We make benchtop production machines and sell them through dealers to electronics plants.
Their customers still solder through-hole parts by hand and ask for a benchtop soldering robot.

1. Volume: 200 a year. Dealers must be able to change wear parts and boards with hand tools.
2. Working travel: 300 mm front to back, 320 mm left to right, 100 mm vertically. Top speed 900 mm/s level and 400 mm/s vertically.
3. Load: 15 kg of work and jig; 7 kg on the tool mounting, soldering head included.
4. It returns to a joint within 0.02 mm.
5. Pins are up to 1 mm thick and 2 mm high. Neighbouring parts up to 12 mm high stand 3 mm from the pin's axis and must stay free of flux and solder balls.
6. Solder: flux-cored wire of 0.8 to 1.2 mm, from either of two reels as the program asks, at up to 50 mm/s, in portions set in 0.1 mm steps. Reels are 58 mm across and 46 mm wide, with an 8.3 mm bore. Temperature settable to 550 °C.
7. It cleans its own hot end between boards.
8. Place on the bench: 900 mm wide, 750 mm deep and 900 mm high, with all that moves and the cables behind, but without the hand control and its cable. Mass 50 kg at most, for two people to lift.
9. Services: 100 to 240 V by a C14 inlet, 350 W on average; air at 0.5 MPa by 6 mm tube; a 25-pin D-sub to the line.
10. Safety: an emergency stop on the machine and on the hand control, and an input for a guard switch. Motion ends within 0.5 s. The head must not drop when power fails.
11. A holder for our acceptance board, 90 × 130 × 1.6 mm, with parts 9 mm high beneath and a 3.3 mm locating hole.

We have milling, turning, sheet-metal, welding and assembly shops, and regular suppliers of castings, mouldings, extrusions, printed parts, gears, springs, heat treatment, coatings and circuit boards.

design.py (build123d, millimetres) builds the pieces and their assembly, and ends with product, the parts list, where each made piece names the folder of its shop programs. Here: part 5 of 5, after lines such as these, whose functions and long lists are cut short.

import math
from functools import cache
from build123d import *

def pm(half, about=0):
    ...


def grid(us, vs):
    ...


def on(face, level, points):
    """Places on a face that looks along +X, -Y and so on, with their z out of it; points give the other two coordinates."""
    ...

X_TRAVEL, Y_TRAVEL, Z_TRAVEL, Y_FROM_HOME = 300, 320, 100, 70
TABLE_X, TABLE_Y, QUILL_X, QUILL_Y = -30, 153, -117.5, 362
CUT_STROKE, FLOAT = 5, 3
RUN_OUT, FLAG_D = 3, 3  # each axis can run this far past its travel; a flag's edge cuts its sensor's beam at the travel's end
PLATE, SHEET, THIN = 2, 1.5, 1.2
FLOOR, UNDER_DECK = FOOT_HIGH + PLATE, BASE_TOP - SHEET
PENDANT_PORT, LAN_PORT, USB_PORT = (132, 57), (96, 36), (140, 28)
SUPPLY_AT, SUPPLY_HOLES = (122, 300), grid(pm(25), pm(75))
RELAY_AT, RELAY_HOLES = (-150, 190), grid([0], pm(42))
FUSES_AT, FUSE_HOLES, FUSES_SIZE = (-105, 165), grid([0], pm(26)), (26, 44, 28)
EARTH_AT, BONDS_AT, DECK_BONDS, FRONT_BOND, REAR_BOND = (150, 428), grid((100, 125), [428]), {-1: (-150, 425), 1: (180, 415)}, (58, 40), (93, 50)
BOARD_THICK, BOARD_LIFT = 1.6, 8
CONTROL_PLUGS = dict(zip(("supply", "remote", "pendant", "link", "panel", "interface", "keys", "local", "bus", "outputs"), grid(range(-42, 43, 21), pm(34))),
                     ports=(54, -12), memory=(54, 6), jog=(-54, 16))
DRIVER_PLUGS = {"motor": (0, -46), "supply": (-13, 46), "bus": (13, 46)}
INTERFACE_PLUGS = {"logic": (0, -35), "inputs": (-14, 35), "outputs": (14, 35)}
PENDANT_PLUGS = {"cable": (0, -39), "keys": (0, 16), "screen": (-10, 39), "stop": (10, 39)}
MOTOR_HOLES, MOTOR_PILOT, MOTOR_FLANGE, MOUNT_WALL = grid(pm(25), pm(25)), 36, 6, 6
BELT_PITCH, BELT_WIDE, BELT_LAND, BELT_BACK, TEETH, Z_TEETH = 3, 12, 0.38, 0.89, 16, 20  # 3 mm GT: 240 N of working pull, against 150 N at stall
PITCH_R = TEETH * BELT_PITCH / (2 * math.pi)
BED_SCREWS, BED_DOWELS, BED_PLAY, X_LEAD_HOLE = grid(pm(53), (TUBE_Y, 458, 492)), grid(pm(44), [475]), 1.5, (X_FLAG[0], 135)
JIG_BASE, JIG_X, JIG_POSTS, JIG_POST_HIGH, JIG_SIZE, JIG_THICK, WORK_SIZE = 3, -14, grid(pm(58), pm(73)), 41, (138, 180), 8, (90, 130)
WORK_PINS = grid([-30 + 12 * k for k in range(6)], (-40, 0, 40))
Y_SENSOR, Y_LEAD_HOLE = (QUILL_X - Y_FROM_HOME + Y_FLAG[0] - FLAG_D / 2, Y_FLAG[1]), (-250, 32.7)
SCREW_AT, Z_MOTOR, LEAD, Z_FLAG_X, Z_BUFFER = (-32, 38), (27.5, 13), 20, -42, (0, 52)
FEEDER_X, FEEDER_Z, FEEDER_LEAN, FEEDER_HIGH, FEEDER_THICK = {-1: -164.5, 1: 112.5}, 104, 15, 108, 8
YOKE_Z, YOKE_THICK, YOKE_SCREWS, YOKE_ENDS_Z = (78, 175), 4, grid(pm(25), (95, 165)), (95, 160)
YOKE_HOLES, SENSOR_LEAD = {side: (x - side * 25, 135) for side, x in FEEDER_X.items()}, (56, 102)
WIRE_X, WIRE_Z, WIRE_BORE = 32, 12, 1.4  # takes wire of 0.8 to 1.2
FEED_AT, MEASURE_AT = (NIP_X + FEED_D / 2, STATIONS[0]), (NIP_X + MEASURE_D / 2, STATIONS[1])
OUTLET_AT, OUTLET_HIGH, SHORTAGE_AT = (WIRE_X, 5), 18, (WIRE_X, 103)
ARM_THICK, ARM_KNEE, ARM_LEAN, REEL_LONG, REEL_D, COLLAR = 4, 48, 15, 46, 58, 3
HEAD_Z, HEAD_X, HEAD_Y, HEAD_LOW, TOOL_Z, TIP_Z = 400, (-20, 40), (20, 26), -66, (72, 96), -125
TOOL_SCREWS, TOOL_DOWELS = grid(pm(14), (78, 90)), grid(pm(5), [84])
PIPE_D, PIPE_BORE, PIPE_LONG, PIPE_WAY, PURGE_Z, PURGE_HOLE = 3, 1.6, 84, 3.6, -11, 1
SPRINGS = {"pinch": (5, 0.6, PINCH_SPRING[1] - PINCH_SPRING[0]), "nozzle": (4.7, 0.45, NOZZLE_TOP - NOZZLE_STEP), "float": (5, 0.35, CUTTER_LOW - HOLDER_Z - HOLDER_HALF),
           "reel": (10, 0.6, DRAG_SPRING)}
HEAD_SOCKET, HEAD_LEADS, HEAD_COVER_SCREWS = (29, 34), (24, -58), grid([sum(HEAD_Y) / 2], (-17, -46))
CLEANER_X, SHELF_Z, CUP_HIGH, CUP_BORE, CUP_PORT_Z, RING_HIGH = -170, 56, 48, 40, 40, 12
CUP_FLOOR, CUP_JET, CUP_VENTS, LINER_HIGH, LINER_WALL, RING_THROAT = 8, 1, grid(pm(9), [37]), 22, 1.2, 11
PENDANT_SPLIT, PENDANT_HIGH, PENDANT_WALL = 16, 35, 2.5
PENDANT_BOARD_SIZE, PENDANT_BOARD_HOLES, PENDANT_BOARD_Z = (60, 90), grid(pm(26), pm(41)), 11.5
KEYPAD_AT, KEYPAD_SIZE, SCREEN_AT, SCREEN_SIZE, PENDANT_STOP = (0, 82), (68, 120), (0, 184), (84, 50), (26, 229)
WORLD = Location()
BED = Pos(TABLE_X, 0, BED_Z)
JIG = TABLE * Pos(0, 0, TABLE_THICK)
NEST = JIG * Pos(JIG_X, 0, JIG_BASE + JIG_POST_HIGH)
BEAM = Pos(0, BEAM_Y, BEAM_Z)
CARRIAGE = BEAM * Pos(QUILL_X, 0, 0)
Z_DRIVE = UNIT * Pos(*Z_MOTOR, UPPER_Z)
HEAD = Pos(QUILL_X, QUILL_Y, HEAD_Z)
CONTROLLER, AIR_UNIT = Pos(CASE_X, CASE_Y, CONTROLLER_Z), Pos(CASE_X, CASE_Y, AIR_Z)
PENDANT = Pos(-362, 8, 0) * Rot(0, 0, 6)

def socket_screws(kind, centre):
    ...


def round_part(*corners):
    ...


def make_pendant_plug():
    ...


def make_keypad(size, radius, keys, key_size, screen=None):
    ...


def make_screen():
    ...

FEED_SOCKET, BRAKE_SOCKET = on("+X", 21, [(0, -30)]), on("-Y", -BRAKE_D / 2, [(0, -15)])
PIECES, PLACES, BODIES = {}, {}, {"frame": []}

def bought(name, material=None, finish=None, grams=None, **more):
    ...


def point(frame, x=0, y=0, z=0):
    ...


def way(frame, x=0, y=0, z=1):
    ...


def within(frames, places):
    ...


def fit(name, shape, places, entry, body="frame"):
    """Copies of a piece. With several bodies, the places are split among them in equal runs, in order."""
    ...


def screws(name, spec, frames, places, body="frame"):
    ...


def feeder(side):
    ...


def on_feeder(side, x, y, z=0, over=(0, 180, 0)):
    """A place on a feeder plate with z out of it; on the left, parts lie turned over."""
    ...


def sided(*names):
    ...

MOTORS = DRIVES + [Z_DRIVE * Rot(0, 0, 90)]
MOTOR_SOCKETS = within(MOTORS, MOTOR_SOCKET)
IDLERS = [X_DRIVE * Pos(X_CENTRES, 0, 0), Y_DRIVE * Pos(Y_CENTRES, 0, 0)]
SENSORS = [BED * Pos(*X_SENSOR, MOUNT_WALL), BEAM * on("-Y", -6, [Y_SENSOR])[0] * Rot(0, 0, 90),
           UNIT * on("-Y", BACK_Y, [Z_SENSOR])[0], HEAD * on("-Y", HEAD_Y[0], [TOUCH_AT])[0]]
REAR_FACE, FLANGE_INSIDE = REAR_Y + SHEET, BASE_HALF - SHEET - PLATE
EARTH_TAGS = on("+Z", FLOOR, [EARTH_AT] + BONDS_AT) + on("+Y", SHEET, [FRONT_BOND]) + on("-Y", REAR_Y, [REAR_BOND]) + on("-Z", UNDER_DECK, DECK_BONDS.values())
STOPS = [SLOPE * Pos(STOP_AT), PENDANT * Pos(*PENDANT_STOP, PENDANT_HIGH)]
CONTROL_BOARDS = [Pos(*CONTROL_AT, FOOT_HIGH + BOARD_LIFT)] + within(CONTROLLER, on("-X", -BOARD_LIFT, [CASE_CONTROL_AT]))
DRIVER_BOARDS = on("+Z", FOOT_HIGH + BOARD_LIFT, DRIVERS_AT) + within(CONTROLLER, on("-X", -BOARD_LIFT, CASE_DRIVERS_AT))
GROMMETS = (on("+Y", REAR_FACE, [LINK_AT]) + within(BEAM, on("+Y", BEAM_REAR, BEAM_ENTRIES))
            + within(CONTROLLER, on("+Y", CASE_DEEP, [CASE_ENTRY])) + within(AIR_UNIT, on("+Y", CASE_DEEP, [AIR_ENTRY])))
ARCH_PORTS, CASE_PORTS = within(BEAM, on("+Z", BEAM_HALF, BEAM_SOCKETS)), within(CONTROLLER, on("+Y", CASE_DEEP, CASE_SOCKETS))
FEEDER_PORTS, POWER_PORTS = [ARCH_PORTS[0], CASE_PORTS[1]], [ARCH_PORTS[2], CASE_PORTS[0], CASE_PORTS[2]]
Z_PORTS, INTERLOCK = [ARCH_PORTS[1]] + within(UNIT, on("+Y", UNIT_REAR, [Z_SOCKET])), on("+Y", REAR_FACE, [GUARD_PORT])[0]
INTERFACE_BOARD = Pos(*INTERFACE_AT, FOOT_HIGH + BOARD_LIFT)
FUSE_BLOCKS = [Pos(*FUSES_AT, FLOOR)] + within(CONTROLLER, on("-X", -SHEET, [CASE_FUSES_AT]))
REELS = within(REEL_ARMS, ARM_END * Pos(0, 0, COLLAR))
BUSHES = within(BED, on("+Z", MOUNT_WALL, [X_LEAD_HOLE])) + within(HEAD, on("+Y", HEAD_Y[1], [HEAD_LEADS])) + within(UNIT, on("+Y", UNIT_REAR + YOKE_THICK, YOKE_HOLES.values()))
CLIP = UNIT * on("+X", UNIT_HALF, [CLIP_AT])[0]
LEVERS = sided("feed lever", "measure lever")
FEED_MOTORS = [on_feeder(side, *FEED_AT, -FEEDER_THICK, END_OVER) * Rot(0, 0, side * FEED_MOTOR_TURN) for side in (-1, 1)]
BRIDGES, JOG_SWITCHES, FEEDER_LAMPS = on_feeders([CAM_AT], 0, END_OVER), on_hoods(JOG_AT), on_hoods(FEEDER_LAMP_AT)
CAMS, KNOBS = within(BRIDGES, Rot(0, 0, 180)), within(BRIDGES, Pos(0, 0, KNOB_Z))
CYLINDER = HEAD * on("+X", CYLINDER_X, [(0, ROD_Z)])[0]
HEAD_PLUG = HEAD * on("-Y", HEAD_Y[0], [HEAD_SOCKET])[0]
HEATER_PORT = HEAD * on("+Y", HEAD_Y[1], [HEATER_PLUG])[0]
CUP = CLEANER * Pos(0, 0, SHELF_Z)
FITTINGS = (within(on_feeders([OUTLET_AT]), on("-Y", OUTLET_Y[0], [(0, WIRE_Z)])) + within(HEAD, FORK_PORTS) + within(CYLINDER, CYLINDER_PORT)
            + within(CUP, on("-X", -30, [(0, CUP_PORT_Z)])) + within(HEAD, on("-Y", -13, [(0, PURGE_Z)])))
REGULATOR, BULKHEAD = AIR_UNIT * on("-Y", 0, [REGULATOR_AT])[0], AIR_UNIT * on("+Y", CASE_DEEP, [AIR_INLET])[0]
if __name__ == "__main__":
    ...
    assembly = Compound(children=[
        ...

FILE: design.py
        *screws("Pendant board screw", "TAPPING 2.9x9.5", PENDANT * Pos(KEYPAD_AT), on("+Z", PENDANT_BOARD_Z + BOARD_THICK, PENDANT_BOARD_HOLES)),  # Pendant board screw
        *fit("Pendant keypad", make_keypad(KEYPAD_SIZE, 12, grid(range(-24, 25, 12), range(-45, 46, 15)), (9, 10)), PENDANT * Pos(*KEYPAD_AT, PENDANT_HIGH - 0.6), bought("self-adhesive membrane keypad, 5 x 7 keys", "PET", "#5c6460 plastic", 12)),  # Pendant keypad
        *fit("Pendant screen", make_screen(), PENDANT * Pos(*SCREEN_AT, PENDANT_HIGH), bought("LCD module 128 x 64, serial, 3.3 V, with self-adhesive window", "glass", "#39444c plastic", 45)),  # Pendant screen
        *fit("Pendant boot", round_part((7, -5), (16, -5), (16, -PENDANT_WALL), (12, -PENDANT_WALL), (12, 0), (22, 0), (20, 14), (11, 48), (7, 48)), within(PENDANT, on("-Y", 0, [(0, PENDANT_SPLIT)])), bought("strain relief boot for 7 mm cable", "rubber", "black rubber", 10)),  # Pendant boot
        *fit("Pendant plug", make_pendant_plug(), on("-Y", 0, [PENDANT_PORT]), bought("DA-15 cable plug with metal hood", "zinc", "nickel", 45)),  # Pendant plug
        *screws("Plug screw", "ISO4762 M3x12", WORLD, on("-Y", -13, socket_screws("DA-15", PENDANT_PORT))),  # Plug screw
    ])

    # ============================================================ order of assembly
    ABOVE, BELOW, FRONT, BEHIND, LEFT, RIGHT = [0, 0, 1], [0, 0, -1], [0, -1, 0], [0, 1, 0], [-1, 0, 0], [1, 0, 0]

    def every(*names):
        """A piece's name stands for all its copies."""
        return [c for n in names for c in ([f"{n}-{k + 1}" for k in range(len(PLACES[n]))] if n in PLACES else [n])]

    def share(name, k, among=2):
        count = len(PLACES[name]) // among
        return every(name)[k * count:(k + 1) * count]

    def place_of(copy):
        name, _, number = copy.rpartition("-")
        return PLACES[name][int(number) - 1]

    def put(side, travel, *names):
        return [{"put": every(*names), "from": side, "travel": travel}]

    def drive(*names, travel=None, back=False):
        """Screws, pins and fittings go in along their own axes."""
        steps = {}
        for copy in every(*names):
            long = travel or float(PIECES[copy.rpartition("-")[0]]["bought"].rpartition("x")[2]) + 10
            steps.setdefault((tuple(way(place_of(copy), z=-1 if back else 1)), long), []).append(copy)
        return [{"put": copies, "from": list(side), "travel": long} for (side, long), copies in steps.items()]

    def aside(name, first, steps, side, travel):
        """A group that is built on the bench and then put in."""
        return [{"group": name, "steps": [{"put": every(first)}, *steps]}, *put(side, travel, "@" + name)]

    def motor_steps(k, pulley, fixings):
        inside = put(way(MOTORS[k]), 30, pulley) + drive(f"Pulley screw-{k + 1}")
        group = {"group": f"{'XYZ'[k]} drive", "steps": [{"put": [f"Axis motor-{k + 1}", f"Axis rotor-{k + 1}"]}, *inside]}
        return [group, *put(way(MOTORS[k], z=-1), 90, "@" + group["group"]), *drive(*fixings, travel=70)]

    def idler_steps(k):
        """The idler on its slide; then the open belt is laid round both wheels and its ends are clamped between the jaws."""
        n, out, back = k + 1, way(IDLERS[k]), way(IDLERS[k], z=-1)
        (inner_low, inner_top), (outer_low, outer_top) = share("Idler inner ring", k), share("Idler outer ring", k)
        return (aside(f"{'XY'[k]} tensioner", f"Idler slide-{n}", put(out, 15, f"Idler axle-{n}"), back, 70) + put(out, 40, *share("Idler washer", k)) + drive(*share("Idler clamp screw", k), travel=50)
                + put(out, 40, inner_low, outer_low) + put(out, 40, f"Idler-{n}", f"Idler spacer-{n}") + put(out, 40, inner_top, outer_top) + put(way(IDLERS[k], -1, 0, 0), 15, f"Idler clip-{n}")
                + put(out, 40, f"Belt clamp-{n}") + [{"put": [f"{'XY'[k]} belt-1"], "in_place": "wound"}] + put(out, 40, f"Plain jaw-{n}", f"Toothed jaw-{n}")
                + drive(*share("Belt clamp screw", k), travel=6))

    def feeder_steps(k):
        side, name, n = (-1, 1)[k], ("Left", "Right")[k], k + 1
        out, back, front = [side, 0, 0], [-side, 0, 0], way(feeder(side), -1, 0, 0)
        steps = (put(back, 40, f"Feed motor-{n}", f"Feed rotor-{n}") + put(back, 40, f"Encoder-{n}", f"Encoder shaft-{n}") + drive(*share("Feed motor screw", k))
                 + put(out, 25, f"Feed roller-{n}", f"Measuring roller-{n}") + drive(f"Feed roller screw-{n}", f"Measuring roller screw-{n}")
                 + put(out, 25, *share("Pinch lever", k)) + put(out, 25, *share("Lever pivot", k)) + put(out, 25, *share("Pinch roller", k)) + put(out, 25, *share("Pinch axle", k))
                 + put(front, 30, *share("Pinch spring", k)) + put(front, 20, f"Spring bar-{n}") + drive(*share("Spring bar screw", k))
                 + put(out, 30, f"Release cam-{n}") + put(out, 40, f"Wire bridge-{n}") + drive(*share("Bridge screw", k)) + put(out, 25, f"Feeder bush-{n}")
                 + aside(f"{name} outlet", f"Wire outlet-{n}", drive(f"Tube fitting-{n}", travel=15) + drive(f"Outlet pipe-{n}", travel=15), out, 25) + drive(*share("Outlet screw", k))
                 + aside(f"{name} reel holder", f"Reel arm-{n}", drive(f"Reel spindle-{n}", travel=15) + drive(f"Spindle screw-{n}"), out, 30)
                 + put(out, 25, f"Shortage sensor-{n}") + drive(*share("Reel arm screw", k))
                 + put(out, 25, *share("Guard pillar", k)) + put(out, 40, f"Feeder guard-{n}") + drive(*share("Guard screw", k)) + put(out, 15, f"Cam knob-{n}") + drive(f"Knob screw-{n}")
                 + aside(f"{name} hood set", f"{name} hood", drive(f"Jog switch-{n}", travel=25, back=True) + drive(f"Jog switch nut-{n}", f"Feeder lamp-{n}", travel=25), front, 140)
                 + drive(*share("Hood screw", k)))
        return aside(f"{name} feeder", f"{name} feeder plate", steps, FRONT, 150) + drive(*share("Feeder screw", k))

    def pressed_in(*names):
        return drive(*names, travel=5)

    def earth_point(*numbers):
        studs, tags, washers, nuts = ([f"Earth {part}-{n}" for n in numbers] for part in ("stud", "tag", "washer", "nut"))
        return drive(*studs, travel=12, back=True) + drive(*tags, travel=12) + drive(*washers, travel=12) + drive(*nuts, travel=12)

    def tied(*numbers):
        return [{"put": [f"Cable tie-{n}" for n in numbers], "in_place": "tied"}]

    def deck_steps(name, steps, *path):
        return [{"group": name + " cover", "steps": [{"put": [name + " deck-1"]}, *steps]}, {"put": [f"@{name} cover"], "path": list(path)}]

    # The leads in column and beam are drawn in with their contacts crimped on, which then latch into their housings; decks and beam cover go on after them.
    # The three arches and the controller's cables are finished harnesses that plug in from outside.
    base_steps = ([{"put": ["Bottom plate-1"]}] + put(BELOW, 15, "Base standoff") + pressed_in("Plate nut", "Fuse block nut") + earth_point(1, 2, 3)
                  + aside("member set", "Cross member", drive("Leg dowel", "Bed dowel"), ABOVE, 40) + put(ABOVE, 40, "Front tube") + drive("Plate screw")
                  + aside("column set", "Column", put(RIGHT, 10, "Large cable bush") + drive(*share("Leg top dowel", 0)), LEFT, 45)
                  + aside("post set", "Post", drive(*share("Leg top dowel", 1)), RIGHT, 20) + drive("Leg bolt", travel=60) + put(BELOW, 20, "Foot") + drive("Foot screw", "Column foot screw")
                  + put(ABOVE, 110, "Control board-1", *every("Driver board")[:3], "Interface board", "Power supply", "Safety relay", "Fuse block-1", "Panel stay")
                  + drive("Base board screw", "Supply screw", "Relay screw", *share("Fuse block screw", 0), "Panel stay screw"))
    x_steps = (aside("X axis", "X bed", put(ABOVE, 50, "X rail", "Cable bush-1") + drive("X rail screw") + put(FRONT, 160, "X block") + motor_steps(0, "Drive pulley-1", ["X motor screw"])
                     + idler_steps(0) + put(ABOVE, 50, "Photo sensor-1") + drive(*share("Sensor screw", 0, 3)), ABOVE, 110) + drive("Bed screw", "X tension screw")
               + put(ABOVE, 30, "Jaw spacer") + aside("saddle set", "Saddle", drive("X flag", "Table dowel"), ABOVE, 50) + drive("Saddle screw", "X jaw screw")
               + aside("front stay", "Cover stay-1", drive("Buffer-1", travel=15), ABOVE, 60) + aside("rear stay", "Cover stay-2", drive("Buffer-2", travel=15), ABOVE, 60)
               + drive("Stay screw", travel=60) + put(ABOVE, 30, "X cover") + drive("X cover screw") + put(ABOVE, 20, "Table") + drive("Table screw", "Jig dowel"))
    panel_steps = (aside("operating panel", "Front panel", pressed_in("Front nut") + earth_point(4) + drive("Stop switch-1", "Stop mushroom-1", travel=40) + drive("Start button", "Panel keypad", travel=40)
                         + drive("Panel nut-1", "Panel nut-3", travel=30, back=True) + put(BEHIND, 30, "Pendant socket", "Network socket", "Memory socket")
                         + drive(*share("Jack screw", 0), travel=15) + drive("Socket screw"), FRONT, 80) + drive("Panel screw")
                   + aside("connector panel", "Rear panel", earth_point(5) + put(BEHIND, 15, "Grommet-1", "Interlock socket") + tied(1) + put(FRONT, 20, "Fan", "Command socket", "Socket nut-1")
                           + drive("Fan screw") + drive(*share("Jack screw", 1), travel=15), BEHIND, 60) + drive("Rear screw") + put(BEHIND, 50, "Mains inlet") + drive("Inlet screw"))
    y_steps = (aside("Y axis", "Beam", drive("Beam dowel") + put(FRONT, 40, "Y rail", "Beam bush") + drive("Y rail screw", travel=40) + motor_steps(1, "Drive pulley-2", ["Y motor screw"])
                     + idler_steps(1) + aside("carriage set", "Y carriage", drive("Y flag", "Z unit dowel") + put(BEHIND, 20, "Y block") + drive("Carriage screw"), LEFT, 200) + drive("Y jaw screw")
                     + put(FRONT, 40, "Sensor spacer") + put(FRONT, 40, "Photo sensor-2") + drive("Y sensor screw", travel=40)
                     + aside("left end", "Left end block", drive("Buffer-3", travel=15), LEFT, 30) + aside("right end", "Right end block", drive("Buffer-4", travel=15), RIGHT, 30)
                     + drive("Left beam bolt", "Right beam bolt", "Y tension screw") + put(LEFT, 10, "End cap-1") + put(RIGHT, 10, "End cap-2") + put(FRONT, 20, "Beam strip")
                     + drive("Cap screw", "Strip screw") + put(ABOVE, 20, "Feeder socket-1", "Z socket-1", "Power socket-1") + put(BELOW, 10, "Tie mount"), ABOVE, 30)
               + drive("End block bolt", travel=130))
    head_steps = (drive("Float stop") + put(BEHIND, 10, "Cable bush-2", "Heater connector") + put(FRONT, 30, "Float rail") + drive("Float rail screw", "Connector screw") + put(BELOW, 50, "Float block")
                  + put(FRONT, 30, "Photo sensor-4", "Head socket") + drive(*share("Sensor screw", 2, 3))
                  + aside("holder set", "Heater holder", drive("Touch flag"), FRONT, 30) + drive("Holder screw") + put(ABOVE, 20, "Float spring")
                  + aside("cutter set", "Cutter block", put(ABOVE, 25, "Die", "Nozzle dowel") + drive("Die screw", "Cutter dowel") + put(ABOVE, 25, "Blade") + put(ABOVE, 25, "Blade pusher")
                          + put(RIGHT, 20, "Cutter cylinder", "Cutter piston") + drive("Cylinder screw", "Pusher screw") + drive("Tube fitting-5", "Tube fitting-7", travel=15)
                          + put(ABOVE, 25, "Nozzle block") + drive("Nozzle block screw") + put(ABOVE, 25, "Nozzle") + put(ABOVE, 25, "Nozzle spring"), FRONT, 40) + drive("Cutter block screw")
                  + aside("junction set", "Wire junction", put(FRONT, 15, "Wire fork") + drive("Fork screw"), ABOVE, 15) + drive("Junction screw") + drive("Tube fitting-3", "Tube fitting-4", travel=15)
                  + put(BELOW, 90, "Guide pipe") + drive("Pipe screw") + put(BELOW, 70, "Heater") + drive("Heater screw") + put(BELOW, 20, "Sleeve") + put(BELOW, 30, "Sleeve retainer")
                  + put(FRONT, 50, "Head cover") + drive("Head cover screw"))
    z_steps = (aside("Z axis", "Z back plate", put(FRONT, 20, "Z rail", "Photo sensor-3") + drive("Z rail screw", *share("Sensor screw", 1, 3)) + put(ABOVE, 180, "Z block")
                     + aside("slider set", "Z slider", drive("Z flag"), FRONT, 30) + drive("Slider screw") + put(BELOW, 140, "Ball screw", "Ball nut") + drive("Ball nut screw")
                     + aside("lower set", "Z lower plate", put(ABOVE, 15, "Foot inner ring", "Foot outer ring") + put(ABOVE, 15, "Buffer-5", "Quill guide") + drive("Quill guide screw"), BELOW, 40)
                     + drive(*every("Z plate dowel")[::2], "Z lower screw") + put(BEHIND, 5, "Brake key")
                     + aside("thrust set", "Bearing housing", put(ABOVE, 20, "Thrust inner ring-1", "Thrust outer ring-1") + put(ABOVE, 20, "Thrust inner ring-2", "Thrust outer ring-2")
                             + put(BELOW, 20, "Hub spacer") + put(BELOW, 20, "Brake", "Brake disc") + drive("Brake screw"), ABOVE, 90) + put(ABOVE, 40, "Lock nut") + put(BEHIND, 20, "Z socket-2"), FRONT, 30)
               + drive("Z unit screw") + aside("quill set", "Quill", drive("Quill dowel") + put(BELOW, 20, "Tool plate") + drive("Quill end screw") + put(BEHIND, 20, "Head dowel"), BELOW, 180)
               + drive("Quill top screw") + aside("head", "Head plate", head_steps, BEHIND, 12) + drive("Head screw")
               + aside("upper set", "Z upper plate", motor_steps(2, "Z motor pulley", ["Z motor screw"]) + put(ABOVE, 15, "Z motor washer") + put(ABOVE, 15, "Z motor nut")
                       + put(BELOW, 70, "Buffer pillar") + put(BELOW, 30, "Buffer-6"), ABOVE, 110)
               + drive(*every("Z plate dowel")[1::2], "Z upper screw", "Housing screw") + put(ABOVE, 40, "Z screw pulley") + drive("Pulley screw-4") + [{"put": ["Z belt-1"], "in_place": "wound"}]
               + aside("Z hood", "Z cover", pressed_in("Clip nut"), FRONT, 140) + drive("Z cover screw") + put(RIGHT, 20, "Harness clip") + drive("Clip screw") + put(FRONT, 20, "Head plug"))
    feed_steps = (put(BEHIND, 20, "Feeder yoke") + drive("Yoke screw") + put(BEHIND, 10, "Yoke bush") + feeder_steps(0) + feeder_steps(1) + drive("Reel", "Solder coil", travel=70)
                  + drive("Reel washer", travel=20) + drive("Reel shim", travel=20) + drive("Reel spring", travel=20) + drive("Reel nut", travel=20, back=True))
    control_steps = (put(LEFT, 20, "Hanger bar") + drive("Hanger screw")
                     + aside("controller", "Controller case", put(RIGHT, 15, "Case standoff") + pressed_in("Controller nut")
                             + put(LEFT, 100, "Control board-2", *every("Driver board")[3:], "Heater relay", "Fuse block-2") + drive("Case board screw", "Heater relay screw", *share("Fuse block screw", 1))
                             + put(FRONT, 90, "Temperature controller", "Digit switch", "Rocker switch", "Ready lamp")
                             + put(BEHIND, 15, "Grommet-4", "Feeder socket-2", *every("Power socket")[1:]) + put(FRONT, 15, *every("Socket nut")[1:]) + tied(4), LEFT, 20) + drive("Controller bolt")
                     + aside("air unit", "Air case", pressed_in("Air case nut") + put(LEFT, 100, "Valve block") + drive("Valve screw") + put(BEHIND, 30, "Regulator", "Air inlet", "Grommet-5") + tied(5)
                             + put(FRONT, 24, "Panel nut-5") + put(FRONT, 45, "Panel nut-4", "Pressure switch"), LEFT, 110) + drive("Air case bolt")
                     + aside("pendant", "Pendant back", put(ABOVE, 20, "Pendant board", "Pendant boot") + drive("Pendant board screw")
                             + aside("pendant face", "Pendant front", put(ABOVE, 40, "Stop switch-2", "Stop mushroom-2") + put(BELOW, 30, "Panel nut-2")
                                     + put(ABOVE, 20, "Pendant keypad", "Pendant screen"), ABOVE, 30) + drive("Pendant screw", travel=30), FRONT, 50)
                     + drive("Feeder plug", "Z plug", "Power plug", "Interlock plug", travel=20))
    closing_steps = (aside("lid set", "Controller lid", pressed_in("Lid nut"), LEFT, 100) + put(LEFT, 100, "Air lid") + drive("Controller lid screw", "Air lid screw")
                     + aside("beam back", "Beam cover", put(BEHIND, 15, "Grommet-2", "Grommet-3") + tied(2, 3), BEHIND, 15) + drive("Beam cover screw")
                     + deck_steps("Left", pressed_in("Deck nut") + earth_point(6), [-30, 0, 0], [0, -10, 0], [0, 0, 130]) + deck_steps("Right", earth_point(7), [0, -95, 0], [240, 0, 0])
                     + drive("Deck screw") + put(LEFT, 30, "Left cheek") + put(RIGHT, 30, "Right cheek") + drive("Cheek screw") + put(FRONT, 20, "Pendant plug") + drive("Plug screw")
                     + aside("cleaner", "Cleaner cup", put(BELOW, 10, "Cleaner stand") + drive("Cup screw") + put(ABOVE, 50, "Cleaning drill") + drive("Drill screw", travel=30) + drive("Tube fitting-6", "Cleaner filter", travel=15), ABOVE, 20)
                     + drive("Stand screw") + put(ABOVE, 45, "Cleaner liner") + put(ABOVE, 15, "Cleaner ring")
                     + aside("jig", "Jig base", put(ABOVE, 10, "Jig post") + drive("Jig post screw"), ABOVE, 20) + drive("Jig screw")
                     + aside("nest", "Jig plate", drive("Jig pin", back=True), ABOVE, 10) + drive("Jig plate screw") + put(ABOVE, 20, "Workpiece"))

    # ============================================================ joints
    def hinge(name, parent, frame, **more):
        return {"name": name, "type": "hinge", "on": parent, "moves": name, "at": point(frame), "axis": way(frame), **more}

    def slide(name, parent, child, frame, axis, limits):
        return {"name": name, "type": "slide", "on": parent, "moves": child, "at": point(frame), "axis": axis, "range": list(limits)}

    def joined(kind, host, *names):
        return [[copy, host, kind] for copy in every(*names)]

    def stop(joint, at, *between):
        return {"joint": joint, "at": at, "between": list(between)}

    def spring(copy, kind, low, high):
        return {"copy": copy, "from": [low, point(place_of(copy))], "to": [high, point(place_of(copy), z=SPRINGS[kind][2])]}

    def solder(pin, feed):
        """One joint: over the pin, down on the land, feed, cut, dwell and lift."""
        x, y, z = point(NEST, *WORK_PINS[pin], JIG_THICK)
        return [{"move": {"X": QUILL_Y - y, "Y": x - QUILL_X}, "seconds": 0.9}, {"move": {"Z": HEAD_Z + TIP_Z - z}, "seconds": 0.5},
                {"move": {"left feed": feed}, "seconds": 0.3}, {"move": {"cutter": CUT_STROKE}, "seconds": 0.15}, {"move": {"cutter": 0}, "seconds": 0.35},
                {"move": {"Z": 45}, "seconds": 0.3}]

    CLEAN = [{"move": {"Z": 30}, "seconds": 0.1}, {"move": {"Y": CLEANER_X - QUILL_X}, "seconds": 0.5},
             {"move": {"Z": HEAD_Z + TIP_Z - point(CUP, z=12)[2]}, "seconds": 0.3}, {"move": {"Z": 30}, "seconds": 0.3}]
    ROLLS, NIPS = sided("feed", "measure"), sided("feed pinch", "measure pinch")
    ROLL_COPIES = ["Feed roller-1", "Measuring roller-1", "Feed roller-2", "Measuring roller-2"]
    BUSH_HOSTS = ["Beam", "Left feeder plate", "Right feeder plate", "X bed", "Head plate", "Feeder yoke", "Feeder yoke", "Column"]
    SHAFT_WATTS, PEAK_TORQUE, EFFICIENCY = 63, 800, 0.9  # an axis motor's power at top speed and its N mm when starting; belt or screw
    SPEEDS = {"X": 900, "Y": 900, "Z": 400}
    STROKES = {"X": (-RUN_OUT, X_TRAVEL + RUN_OUT), "Y": (-Y_FROM_HOME - RUN_OUT, Y_TRAVEL - Y_FROM_HOME + RUN_OUT), "Z": (-RUN_OUT, Z_TRAVEL + RUN_OUT)}  # from buffer to buffer

    # ============================================================ cables, tubes and wire
    def cable(d, *route, finish="black rubber", bend=None):
        """A run through corners, each rounded to the bend; a body's name stands before the corners that it carries."""
        corners, body = [], "frame"
        for item in route:
            if isinstance(item, str):
                body = item
            else:
                corners.append((body, Vector(*item)))
        legs = [b - a for (_, a), (_, b) in zip(corners, corners[1:])]
        room = [leg.length * (0.9 if k in (0, len(legs) - 1) else 0.5) for k, leg in enumerate(legs)]
        through = [(*corners[0], legs[0])]
        for k, (body, corner) in enumerate(corners[1:-1]):
            before, after = legs[k:k + 2]
            tangent = min(*room[k:k + 2], (bend or 4 * d) * math.tan(math.radians(max(before.get_angle(after), 40) / 2)))
            for at, along in ((corner - before.normalized() * tangent, before), (corner + after.normalized() * tangent, after)):
                if (at - through[-1][1]).length > 0.3:
                    through.append((body, at, along))
        through.append((*corners[-1], legs[-1]))
        return {"d": d, "finish": finish, "through": [[body, point(Pos(at)), way(WORLD, *along.normalized())] for body, at, along in through]}

    def pair(d, apart, *route, finishes=("red plastic", "black plastic")):
        """Two single cores, there and back, side by side."""
        return [cable(d, *[c if isinstance(c, str) else Vector(*c) + Vector(*apart) * side * d for c in route], finish=finish) for side, finish in zip((-0.5, 0.5), finishes)]

    def plug(board, at, high):
        """Down onto a connector of a board."""
        return [point(board, *at, high), point(board, *at, BOARD_THICK)]

    def motion(name, high):
        return plug(CONTROL_BOARDS[0], CONTROL_PLUGS[name], high)

    def process(name, high):
        return plug(CONTROL_BOARDS[1], CONTROL_PLUGS[name], high)

    def driver(k, name, high):
        return plug(DRIVER_BOARDS[k], DRIVER_PLUGS[name], high)

    def out_of(frame, start, end, x=0, y=0):
        return [point(frame, x, y, start), point(frame, x, y, end)]

    def from_panel(start, y, name, high):
        """Over the front tube, then under the X bed to the motion board."""
        x = start[-1][0]
        return cable(3, *start, (x, 64, 86), (x, y, 86), (50, y, 20 + high), *motion(name, high), finish=LEAD_GREY)

    def up_column(x, y, z, top):
        return [(x, 435, z), (x, y - 7, z), (-277, y - 7, z), (-277, y, 440), (-277, y, top)]

    def terminal(k):
        return (SUPPLY_AT[0] - 30 + 10 * k, SUPPLY_AT[1] + 100)

    def bond(tag, *route):
        """An earth lead from a cover's stud to a stud of the bottom plate."""
        x, y = BONDS_AT[tag in (4, 6)]
        side = 1 if tag in (4, 5) else -1
        return cable(2.5, *out_of(EARTH_TAGS[tag], 0.8, 24, 0, 5.5), *route, (x, y + 5.5 * side, 40), (x, y + 5.5 * side, FLOOR + 0.8), finish=EARTH_GREEN)

    def feeder_leads(k):
        side = (-1, 1)[k]
        hole = BUSHES[2 + k] * Pos(0, 0, -YOKE_THICK)
        fork, past = point(hole, z=-12), [point(on_feeder(side, x, 66, -46)) for x in (70, 22)]
        loop = [(-170, 590, 650), "carriage", point(hole, z=60)] if side < 0 else [(-150, 585, 640), (-165, 510, 650), "carriage", point(hole, z=40)]
        return [cable(4, *out_of(FEEDER_PORTS[0], 38, 62, 0, 2.05 * side), *loop, point(hole, z=-22), *out_of(FEED_MOTORS[k] * FEED_SOCKET[0], 14, -5), bend=30),
                cable(2, "carriage", fork, *out_of(on_feeder(side, *MEASURE_AT), -38, -23), finish=LEAD_GREY),
                cable(2, "carriage", fork, *past, *out_of(JOG_SWITCHES[k], -17, -THIN - 10), finish=LEAD_GREY),
                *pair(1, ABOVE, "carriage", fork, *past, *out_of(FEEDER_LAMPS[k], -18, -12)),
                cable(2, "carriage", fork, *out_of(on_feeder(side, *SENSOR_LEAD), -18, 8), point(on_feeder(side, WIRE_X + 5.5, SHORTAGE_AT[1], 12)), finish=LEAD_GREY)]

    def head_tube(side, *end):
        """Air for the cutter or the purge: up behind the column, and over the right arch beside the heater's cable."""
        off = 2.2 * side
        return cable(4, *out_of(VALVES, 38, 61, 8 + 8 * side, 10), point(GROMMETS[4], -2.5, off, -14), point(GROMMETS[4], -2.5, off, 30 + off), (-310 + off, 545, 520 - off), (88 + off, 542, 530 - off),
                     (88 + off, 541, 600), (86 + off, 520, 640), (-61, 578 + off, 725), "carriage", point(CLIP, 45, off - 14, 10.8), point(CLIP, -40, off - 13, 10.8),
                     (-42, 300 + off, 728), (-52, 288 + off, 650), (-82, 298 + off, 490), "slide", *end, bend=70)

    LEAD_GREY, LEAD_RED, TUBE_WHITE, EARTH_GREEN = "grey plastic", "red plastic", "white plastic", "#8cb030 plastic"
    RELAY_END, FEED_END = RELAY_AT[1] + 36, WIRE_X + 0.25
    ROCKERS, DIGITS = PLACES["Rocker switch"], PLACES["Digit switch"]
    HEAT, SSR, VALVES = (place_of(name + "-1") for name in ("Temperature controller", "Heater relay", "Valve block"))
    PENDANT_BOARD = place_of("Pendant board-1")
    TO_CONTROLLER = [*out_of(GROMMETS[0], -60, 80), (-135, 628, 120), (-245, 615, 215), *out_of(CASE_PORTS[0], 85, 38)]

    # Rails: mains 94 to 260 V, 4.3 A at most, by the inlet's switch, fuse and filter to the supply; earth on a stud of its own.
    #   Each painted cover of the base has an earth lead to a masked patch; outside the base there is only 24 V.
    #   24 V from the supply, 14.6 A and 29 A for 5 s: the safety relay, and the motion board with its sensors, brake, fan and pendant (1 A, fused at 1.5 A).
    #   24 V by the base's fuse block and the safety relay: each axis driver (fuse 5 A; 3.8 A gives 63 W at the shaft and 28 W of losses, and 0.9 A holds),
    #   and the controller (7.2 A, fuse 10 A). Three axes at full power with the heater on take 19.6 A, for less than a second; the motion program holds a cycle's mean to 11.7 A.
    #   Behind the controller's main switch, its fuse block: heater 5.6 A (7.5 A), feed drivers 2 x 0.5 A (3 A), process board (2 A), temperature controller (1 A).
    #   5 V, 0.5 A for the memory stick, and 3.3 V, 0.5 A: made on the boards from 24 V.
    # Stop buttons of panel and pendant, and a guard's switch on the interlock socket: two channels, in series into the safety relay. Its instant contacts drop
    #   the controller and the Z brake, and the motion board ramps X and Y down (0.24 s from full speed and load, into each driver's brake resistor);
    #   its delayed contacts cut the axis drivers after 0.5 s, without the processor.
    # X, Y and Z motors, 2.4 A a phase: driver boards 3, 2 and 1; Y and Z by the column and beam, Z on by the middle arch.
    # Z brake and Z home: in the Z motor's harness, from the motion board's "remote" plug, as is Y home; X home: its "local" plug.
    # Fan: the motion board's "outputs". Start button, keypad, network, memory and pendant ports: a plug each. Command port: the interface board.
    # Feed motors, 0.8 A: driver boards 4 and 5, by the left arch; encoders, jog switches and shortage sensors share these cables, to the process board.
    #   Each shortage sensor lights its feeder's lamp. Thumbwheels: four cores each, to the process board's "keys".
    # Heater: solid state relay under the temperature controller, by the right arch with the thermocouple and touch sensor.
    # Cutter, purge and cleaner valves, pressure switch: the process board's "outputs". The two control boards talk over RS-485.
    cables = [
        *[cable(2.5, (terminal(k)[0], REAR_FACE - 40, 52), (*terminal(k), 52), (*terminal(k), 28), finish=colour) for k, colour in ((6, "brown plastic"), (5, "blue plastic"))],
        cable(2.5, (166, REAR_FACE - 40, 45), (166, EARTH_AT[1], 45), (166, EARTH_AT[1], 15.5), (EARTH_AT[0] + 4, EARTH_AT[1], 15.5), finish=EARTH_GREEN),
        bond(3, (62, 60, 50), (62, 64, 92), (62, 400, 92), (100, 422, 80)), bond(4, (93, 436, 54), (125, 434, 60)),
        bond(5, (-112, 438, 66), (60, 438, 66), (100, 434, 62)), bond(6, (125, 421, 80)),
        cable(4, (*terminal(0), 28), (*terminal(0), 68), (-60, 385, 68), *motion("supply", 48), finish=LEAD_RED),
        cable(6, (*terminal(1), 28), (*terminal(1), 68), (100, 322, 68), (FUSES_AT[0], 322, 68), *out_of(FUSE_BLOCKS[0], 54, FUSES_SIZE[2], 0, 14), finish=LEAD_RED),
        cable(5, point(FUSE_BLOCKS[0], -13, 5, 16), point(FUSE_BLOCKS[0], -30, 5, 16), finish=LEAD_RED),
        *[cable(4, (-142, RELAY_END, 46 + 6 * k), (-142, 309, 46 + 6 * k), *driver(k, "supply", 26 + 6 * k), finish=LEAD_RED) for k in range(3)],
        cable(3, *motion("bus", 22)[::-1], *driver(0, "bus", 22), finish=LEAD_GREY),
        *[cable(3, *driver(k, "bus", 18)[::-1], *driver(k + 1, "bus", 18), finish=LEAD_GREY) for k in (0, 1, 3)],
        cable(3, *out_of(STOPS[0], -28, -45), (-130, 62, 59), (-130, 62, 90), (-150, 170, 90), (-150, 170, FLOOR + 58), finish="yellow plastic"),
        cable(3, *out_of(place_of("Pendant socket-1"), -11.5, -28, -8), (-120, 30, 48), *out_of(STOPS[0], -52, -28, -4), finish="yellow plastic"),
        cable(3, (-158, RELAY_END, 40), *motion("pendant", 20), finish="yellow plastic"),
        cable(3, *out_of(INTERLOCK, -9, -95), (-119, 425, 72), (-128, 262, 72), (-140, RELAY_END, 66), finish="yellow plastic"),
        from_panel(out_of(place_of("Start button-1"), -24, -40) + [(186, 62, 58)], 330, "panel", 42),
        from_panel(out_of(place_of("Panel keypad-1"), -10, -40) + [(80, 62, 58)], 334, "keys", 38),
        from_panel(out_of(place_of("Pendant socket-1"), -11.5, -64), 338, "pendant", 34),
        from_panel(out_of(place_of("Network socket-1"), -23.5, -64), 342, "ports", 30),
        from_panel(out_of(place_of("Memory socket-1"), -19.5, -64), 346, "memory", 27),
        *[cable(4, *out_of(place_of("Command socket-1"), -11.5, -97 - x / 4, x), *plug(INTERFACE_BOARD, INTERFACE_PLUGS[name], 34), finish=LEAD_GREY) for x, name in ((9, "inputs"), (-9, "outputs"))],
        cable(3, *motion("interface", 26)[::-1], *plug(INTERFACE_BOARD, INTERFACE_PLUGS["logic"], 26), finish=LEAD_GREY),
        *pair(1.2, (1.7, -0.8, 0), *out_of(place_of("Fan-1"), -10, -95), *plug(CONTROL_BOARDS[0] * Pos(1, 0), CONTROL_PLUGS["outputs"], 22)),  # pins 4 and 5
        cable(2, point(SENSORS[0], 0, 3.5, 2.4), *out_of(BED * Pos(X_LEAD_HOLE), MOUNT_WALL + 2.4, -10), (-68, 345, 64), *motion("local", 44), finish=LEAD_GREY),
        cable(5, *driver(2, "motor", 24)[::-1], *out_of(MOTOR_SOCKETS[0], 20, -6)),
        cable(5, *driver(1, "motor", 42)[::-1], (-120, 262, 62), (-160, 300, 86), (-160, 400, 86), *up_column(-160, 493, 48, 489), (-150, 493, 489), *out_of(MOTOR_SOCKETS[1], 42, -6)),
        cable(2, *motion("remote", 34)[::-1], *up_column(-167, 497, 54, 495)[1:], (-180, 497, 495), (-180, 490, 562), *out_of(BEAM * on("+Y", 0, [Y_LEAD_HOLE])[0], 18, -7.5), point(SENSORS[1], 0, 3.5, 1.5), finish=LEAD_GREY),
        cable(3, *motion("remote", 28)[::-1], *driver(0, "motor", 20), finish=LEAD_GREY),
        cable(7, *driver(0, "motor", 36)[::-1], (-125, 280, 84), (-180, 300, 96), (-176, 385, 96), *up_column(-169, 501, 44, 488), *out_of(Z_PORTS[0], -92, -9)),
        cable(7, *out_of(Z_PORTS[0], 38, 105), "carriage", *out_of(Z_PORTS[1], 130, 38)),
        cable(5, "carriage", point(Z_PORTS[1], z=-9), point(MOTOR_SOCKETS[2], z=-6)),
        *pair(1.3, (0.8, 0.5, 0.5), "carriage", *out_of(Z_PORTS[1], -9, -24, 0, 4), point(Z_DRIVE, 0, 44, -62), point(Z_DRIVE, 0, -40, -62), *out_of(place_of("Brake-1") * BRAKE_SOCKET[0], 38, -4)),
        cable(2, "carriage", *out_of(Z_PORTS[1], -9, -15, -4), point(SENSORS[2], -3.6, 57, 5), point(SENSORS[2], -3.6, 3, 5), finish=LEAD_GREY),
        cable(7, (-150, RELAY_END, 30), (-150, 262, 30), (-137, 325, 78), (-137, 400, 78), (-141, 440, 37), *TO_CONTROLLER, bend=40),
        cable(3, *motion("link", 17)[::-1], *TO_CONTROLLER, bend=40),  # in the same sheath
        cable(5, *out_of(CASE_PORTS[0], -9, -100), *out_of(ROCKERS[1], -50, -16), finish=LEAD_RED),
        cable(3, *out_of(CASE_PORTS[0], -9, -25, 3), *process("link", 42), finish=LEAD_GREY),
        cable(5, *out_of(ROCKERS[1], -16, -45), point(FUSE_BLOCKS[1], 8, 62, 60), point(FUSE_BLOCKS[1], 8, 45, 22), point(FUSE_BLOCKS[1], 8, 22, 22), finish=LEAD_RED),
        *[cable(3, point(FUSE_BLOCKS[1], 13, y, 20), point(FUSE_BLOCKS[1], 26, y, 20), point(FUSE_BLOCKS[1], 26, y, 56), *end, finish=LEAD_RED) for y, end in (
            (-15, out_of(HEAT, -115, -78, -14, -14)), (-5, out_of(ROCKERS[0], -40, -16)), (5, process("supply", 50)), (15, driver(3, "supply", 40)), (15, driver(4, "supply", 40)))],
        cable(3, *out_of(ROCKERS[0], -16, -40), (-385, 450, 440), *out_of(SSR, 45, 23, -12, 12), finish=LEAD_RED),
        cable(3, *process("bus", 30)[::-1], (-345, 520, 400), *driver(4, "bus", 30), finish=LEAD_GREY),
        *[cable(3, *start[::-1], *out_of(CASE_PORTS[1], -30, -9), finish=LEAD_GREY) for start in (driver(3, "motor", 44), driver(4, "motor", 36), process("remote", 47), process("jog", 44))],
        cable(3, *process("local", 47)[::-1], *out_of(CASE_PORTS[2], -30, -9), finish=LEAD_GREY),
        cable(3, *out_of(HEAT, -78, -100, 0, -12), *process("ports", 40), finish=LEAD_GREY),
        cable(2, *out_of(HEAT, -78, -95, 12, 8), *out_of(SSR, 45, 23, -12, -12), finish=LEAD_RED),
        cable(2, *out_of(HEAT, -78, -140, -10), *out_of(CASE_PORTS[2], -24, -9), finish="green plastic"),
        *[core for digit in DIGITS for x in pm(4) for core in pair(1.2, (0.8, 0.8, 0), *out_of(digit, -30, -45, x), point(CONTROLLER, x - 26, 48, 185), *process("keys", 22 + x))],
        *[core for start in (out_of(place_of("Ready lamp-1"), -18, -35), out_of(ROCKERS[2], -16, -30)) for core in pair(1.2, (1.5, 1.5, 1.5), *start, *process("panel", 35))],
        cable(5, *out_of(SSR, 23, 53.5, 6, 17), point(CASE_PORTS[2], z=-9), finish=LEAD_RED),
        *[cable(7, *out_of(CASE_PORTS[k], 38, 60 + 8 * k), *out_of(GROMMETS[k], 60 + 8 * k, -30), *out_of(port, -50, -9)) for k, port in ((1, FEEDER_PORTS[0]), (2, POWER_PORTS[0]))],
        cable(7, *out_of(POWER_PORTS[0], 38, 66), (-65, 575, 720), "carriage", point(CLIP, 45, -14, 5.3), point(CLIP, -40, -13, 5.3),
              (-48, 300, 728), (-58, 288, 650), (-88, 298, 490), "slide", (-122, 300, 350), (-85, 255, 350), (-20, 305, 480), (25, 310, 440), *out_of(HEAD_PLUG, 90, 38), bend=70),
        head_tube(1, (-104, 305, 385), (-70, 300, 375), *out_of(FITTINGS[4], 45, 3)), head_tube(-1, *out_of(FITTINGS[6], 60, 3)),
        cable(4, *out_of(VALVES, 38, 56, -16, 10), point(GROMMETS[4], 2.5, -2.2, -14), point(GROMMETS[4], 2.5, -2.2, 28), (-385, 560, 140), (-380, 400, 125), (-300, 325, 150), (-275, 335, 218),
              *out_of(FITTINGS[5], 35, 3), finish="#7fa8d8 plastic", bend=40),
        cable(3, *process("outputs", 60)[::-1], *out_of(GROMMETS[3], -32, 18), *out_of(GROMMETS[4], 18, -20, 2.5, 2.5), *out_of(VALVES, 55, 38, 0, -12)),
        cable(2, *out_of(place_of("Pressure switch-1"), -36, -70, -8), *out_of(VALVES, 50, 38, -8, -18), finish=LEAD_GREY),
        cable(6, *out_of(BULKHEAD, -10, -45), *out_of(REGULATOR, -85, -56), finish="#7fa8d8 plastic"),
        cable(4, *out_of(REGULATOR, -56, -75, 0, -9), point(VALVES, -45, 5, 22), point(VALVES, -24, 5, 22), finish="#7fa8d8 plastic"),
        cable(4, *out_of(REGULATOR, -56, -76, -9), *out_of(place_of("Pressure switch-1"), -76, -36, -2), finish="#7fa8d8 plastic"),
        *feeder_leads(0), *feeder_leads(1),

        *[core for d, y, colours in ((1.8, 1, ("white silicone", "white silicone")), (1, -1, ("green silicone", "white silicone")))
          for route in ((*out_of(HEAD_PLUG, -9, -20 - y, 0, y), point(HEATER_PORT, 4 * y, -16, 5), point(HEATER_PORT, 4 * y, -6, 5)),
                        (point(HEATER_PORT, 4 * y, 6, 7), point(HEATER_PORT, 4 * y, 26, 7), *out_of(BUSHES[1], 16 + y, -26, 0, y), point(HEAD, 5, 0, HEAD_LEADS[1] - y)))
          for core in pair(d, (0.8, 0, 0.7), "slide", *route, finishes=colours)],
        cable(1.5, "slide", *out_of(HEAD_PLUG, -9, -20, 3), *out_of(BUSHES[1], 14, -13, 2.4), point(SENSORS[3], 3.6, -3, 7), finish=LEAD_GREY),
        cable(4, "carriage", *out_of(FITTINGS[0], 3, 40), (-380, 325, 500), (-420, 305, 345), "slide", (-185, 315, 338), (-190, 345, 480), *out_of(FITTINGS[2], 48, 3), finish=TUBE_WHITE, bend=70),
        cable(4, "carriage", *out_of(FITTINGS[1], 3, 45), (22, 332, 420), (15, 330, 285), "slide", (-35, 385, 290), (-35, 375, 478), *out_of(FITTINGS[3], 48, 3), finish=TUBE_WHITE, bend=70),
        *[cable(0.8, "carriage", point(reel, 0, -(REEL_D - 7) / 2, REEL_LONG / 2), *[point(on_feeder(side, FEED_END, y, WIRE_Z)) for y in (FEEDER_HIGH + 8, -3)], finish="tin")
          for side, reel in zip((-1, 1), REELS)],
        cable(7, *out_of(place_of("Pendant plug-1"), 42, 80), (115, -160, 3.6), (265, -380, 3.6), (365, -580, 3.6), (520, -650, 3.6), (480, -500, 3.6), (330, -450, 11), (350, -570, 11), (490, -625, 11),
              (450, -510, 11), (300, -475, 19), (160, -425, 3.6), (-260, -175, 3.6), *out_of(place_of("Pendant boot-1"), 120, -12), point(PENDANT_BOARD, *PENDANT_PLUGS["cable"], 6), bend=90),
        *[cable(d, *start, *plug(PENDANT_BOARD, PENDANT_PLUGS[name], 9), finish=LEAD_GREY) for d, name, start in (
            (0.3, "keys", out_of(place_of("Pendant keypad-1"), 0, -10)), (1.5, "screen", out_of(place_of("Pendant screen-1"), -9, -16)), (2, "stop", [point(STOPS[1], 0, -7.8, -20)]))]]

    product = {
        "name": "Benchtop soldering robot",
        "yearly": 200,
        "pieces": PIECES,
        "bodies": BODIES,
        "joins": (joined("press", "Bottom plate-1", "Base standoff", "Plate nut", "Fuse block nut", *every("Earth stud")[:3]) + joined("press", "Front panel-1", "Front nut", "Earth stud-4")
                  + joined("press", "Rear panel-1", "Earth stud-5") + joined("press", "Left deck-1", "Deck nut", "Earth stud-6") + joined("press", "Right deck-1", "Earth stud-7")
                  + joined("press", "Controller case-1", "Case standoff", "Controller nut") + joined("press", "Air case-1", "Air case nut") + joined("press", "Z cover-1", "Clip nut")
                  + joined("press", "Controller lid-1", "Lid nut") + joined("press", "Saddle-1", "X flag", "Table dowel") + joined("press", "Jig plate-1", "Jig pin")
                  + joined("press", "Column-1", *share("Leg top dowel", 0)) + joined("press", "Post-1", *share("Leg top dowel", 1)) + joined("press", "Beam-1", "Beam dowel")
                  + joined("press", "Z lower plate-1", *every("Z plate dowel")[::2]) + joined("press", "Z upper plate-1", *every("Z plate dowel")[1::2])
                  + joined("press", "Quill-1", "Quill dowel")
                  + [[f"{piece}-{n}", f"{host}-{n}", kind] for piece, host, kind in (("Idler axle", "Idler slide", "press"), ("Outlet pipe", "Wire outlet", "glue")) for n in (1, 2)]
                  + joined("press", "Table-1", "Jig dowel") + joined("press", "Cross member-1", "Leg dowel", "Bed dowel") + joined("press", "Y carriage-1", "Y flag", "Z unit dowel")
                  + joined("press", "Z slider-1", "Z flag") + joined("press", "Tool plate-1", "Head dowel") + joined("press", "Cutter block-1", "Nozzle dowel", "Cutter dowel")
                  + joined("press", "Head plate-1", "Float stop") + joined("press", "Heater holder-1", "Touch flag")
                  + joined("press", "Idler-1", *share("Idler outer ring", 0)) + joined("press", "Idler-2", *share("Idler outer ring", 1))
                  + joined("press", "Z lower plate-1", "Foot outer ring") + joined("press", "Ball screw-1", "Foot inner ring")
                  + [[bush, host + "-1", "snap"] for bush, host in zip(every("Beam bush", "Feeder bush", "Cable bush", "Yoke bush", "Large cable bush"), BUSH_HOSTS)]
                  + [[tie, grommet, "tie"] for tie, grommet in zip(every("Cable tie"), every("Grommet"))]
                  + joined("glue", "Front panel-1", "Panel keypad") + joined("glue", "Pendant front-1", "Pendant keypad", "Pendant screen") + joined("glue", "Beam-1", "Tie mount")
                  + joined("snap", "Controller case-1", "Temperature controller", "Digit switch", "Rocker switch", "Ready lamp", "Grommet-4")
                  + joined("snap", "Left hood-1", "Feeder lamp-1") + joined("snap", "Right hood-1", "Feeder lamp-2")
                  + joined("snap", "Air case-1", "Pressure switch", "Grommet-5") + joined("snap", "Rear panel-1", "Grommet-1") + joined("snap", "Beam cover-1", "Grommet-2", "Grommet-3")
                  + joined("snap", "Idler axle-1", "Idler clip-1") + joined("snap", "Idler axle-2", "Idler clip-2")
                  + joined("rests", "Jig plate-1", "Workpiece") + joined("rests", "Cleaner cup-1", "Cleaner ring", "Cleaner liner")),
        "joints": [
            slide("X", "frame", "table", place_of("X block-1"), BEHIND, STROKES["X"]),
            slide("Y", "frame", "carriage", CARRIAGE, RIGHT, STROKES["Y"]),
            slide("Z", "carriage", "slide", place_of("Z block-1"), BELOW, STROKES["Z"]),
            slide("cutter", "slide", "cutter", CYLINDER, LEFT, [0, CUT_STROKE]),
            slide("float", "slide", "float", place_of("Float block-1"), ABOVE, [0, FLOAT]),
            *[{**slide(name, "frame", name, place, way(place, z=-1), [0, 4]), "holds_by": [f"Stop switch-{n}", f"Stop mushroom-{n}"]} for n, name, place in zip((1, 2), ("panel stop", "pendant stop"), STOPS)],
            hinge("X motor", "frame", MOTORS[0]), hinge("Y motor", "frame", MOTORS[1]), hinge("Z motor", "carriage", MOTORS[2]),
            hinge("X idler", "frame", place_of("Idler-1")), hinge("Y idler", "frame", place_of("Idler-2")), hinge("Z screw", "carriage", place_of("Thrust inner ring-2")),
            *[hinge(name, "carriage", place_of(copy), axis=RIGHT) for name, copy in zip(ROLLS, ROLL_COPIES)],
            *[hinge(name, "carriage", place, range=[0, 8]) for name, place in zip(LEVERS, PLACES["Pinch lever"])],
            *[hinge(name, lever, place, axis=RIGHT) for name, lever, place in zip(NIPS, LEVERS, PLACES["Pinch roller"])],
            *[hinge(name, "carriage", CAMS[k], holds_by=[f"Release cam-{k + 1}", share("Pinch lever", k)[0]]) for k, name in enumerate(sided("cam"))],
            *[hinge(name, "carriage", place, holds_by=[f"Reel washer-{n}", f"Reel-{n}"]) for n, name, place in zip((1, 2), sided("reel"), REELS)]],
        "followers": [{"joint": lever, "between": [f"Pinch lever-{k + 1}", f"Release cam-{k // 2 + 1}"], "toward": -1} for k, lever in enumerate(LEVERS)],
        "stops": [*[stop(axis, end, copy, f"Buffer-{n}") for axis, copy, buffers in (("X", "Saddle-1", (1, 2)), ("Y", "Y carriage-1", (3, 4)), ("Z", "Z slider-1", (6, 5)))
                    for end, n in zip(STROKES[axis], buffers)],
                  stop("cutter", 0, "Cutter piston-1", "Cutter cylinder-1"), stop("cutter", CUT_STROKE, "Cutter piston-1", "Cutter cylinder-1"),
                  stop("float", 0, "Heater holder-1", "Float stop-1"), stop("float", FLOAT, "Heater holder-1", "Float stop-2"),
                  *[stop(lever, 0, pinch, roll) for lever, pinch, roll in zip(LEVERS, every("Pinch roller"), ROLL_COPIES)]],
        "couples": [
            *[{"follows": f"{axis} motor", "drive": axis, "ratio": run * 360 / (TEETH * BELT_PITCH), "between": [f"Drive pulley-{n}", f"Toothed jaw-{n}"], "belt": f"{axis} belt-1"}
              for n, axis, run in ((1, "X", 1), (2, "Y", -1))],
            *[{"follows": f"{axis} idler", "drive": f"{axis} motor", "between": [f"Idler-{n}", f"Drive pulley-{n}"], "belt": f"{axis} belt-1"} for n, axis in ((1, "X"), (2, "Y"))],
            {"follows": "Z screw", "drive": "Z", "ratio": 360 / LEAD, "between": ["Ball screw-1", "Ball nut-1"], "unit": True},
            {"follows": "Z motor", "drive": "Z screw", "between": ["Z motor pulley-1", "Z screw pulley-1"], "belt": "Z belt-1"},
            *[{"follows": nip, "drive": roll, "between": [pinch, copy], "friction": True} for nip, roll, pinch, copy in zip(NIPS, ROLLS, every("Pinch roller"), ROLL_COPIES)]],
        "springs": [*[spring(copy, "pinch", "carriage", lever) for copy, lever in zip(every("Pinch spring"), LEVERS)],
                    spring("Nozzle spring-1", "nozzle", "slide", "slide"), spring("Float spring-1", "float", "float", "slide"), *[spring(copy, "reel", "carriage", "carriage") for copy in every("Reel spring")]],
        "drives": [
            *[{"joint": axis, "by": [f"Axis motor-{n}", f"Axis rotor-{n}"], "rated": int(EFFICIENCY * SHAFT_WATTS * 1000 / SPEEDS[axis]), "peak": int(EFFICIENCY * PEAK_TORQUE / radius),
               "speed": SPEEDS[axis], "brake": axis == "Z"} for n, axis, radius in ((1, "X", PITCH_R), (2, "Y", PITCH_R), (3, "Z", LEAD / (2 * math.pi)))],
            *[{"joint": name, "by": [f"Feed motor-{n}", f"Feed rotor-{n}"], "rated": 0.13, "peak": 0.2, "speed": 287} for n, name in enumerate(sided("feed"), 1)],
            {"joint": "cutter", "by": ["Cutter cylinder-1", "Cutter piston-1"], "rated": 88, "peak": 88, "speed": 100}],
        "tools": [{"on": "Tool plate-1", "at": point(HEAD, z=TOOL_Z[0]), "payload_kg": 7}, {"on": "Table-1", "at": point(JIG), "payload_kg": 15}],
        "carries": [{"on": ["Table-1"], "newtons": 150}],
        "tolerances": {  # the head's dowels stand too close for a slot; each pair of holes is reamed in one set-up
            piece: {"features": [{"at": [x, HEAD_Y[0] + inward, z], "position": 0.01} for x, z in TOOL_DOWELS]} for piece, inward in (("Tool plate", -3), ("Head plate", 3))},
        "cables": cables,
        "beside": ["Pendant back-1"],
        "order": base_steps + x_steps + panel_steps + y_steps + z_steps + feed_steps + control_steps + closing_steps,
        "show": solder(12, 45) + solder(5, 90) + CLEAN + [{"move": {"X": 290, "Y": 230, "Z": 0}, "seconds": 0.8}, {"move": {"X": 0, "Y": 0}, "seconds": 0.9}],
        "spec": {"grams": 40000, "volts": 230, "watts": 350, "size": [680, 588, None], "hot": {"Heater-1": 550},
                 "flows": [{"of": "air", "bar": 5, "in": point(FITTINGS[5], z=14), "out": point(FITTINGS[5], z=-9), "bore": CUP_JET - 0.1},
                           {"of": "air", "bar": 0.5, "in": point(FITTINGS[6], z=14), "out": point(HEAD, z=TIP_Z + 1), "open": {"cutter": CUT_STROKE}, "bore": PURGE_HOLE - 0.1}]},
    }
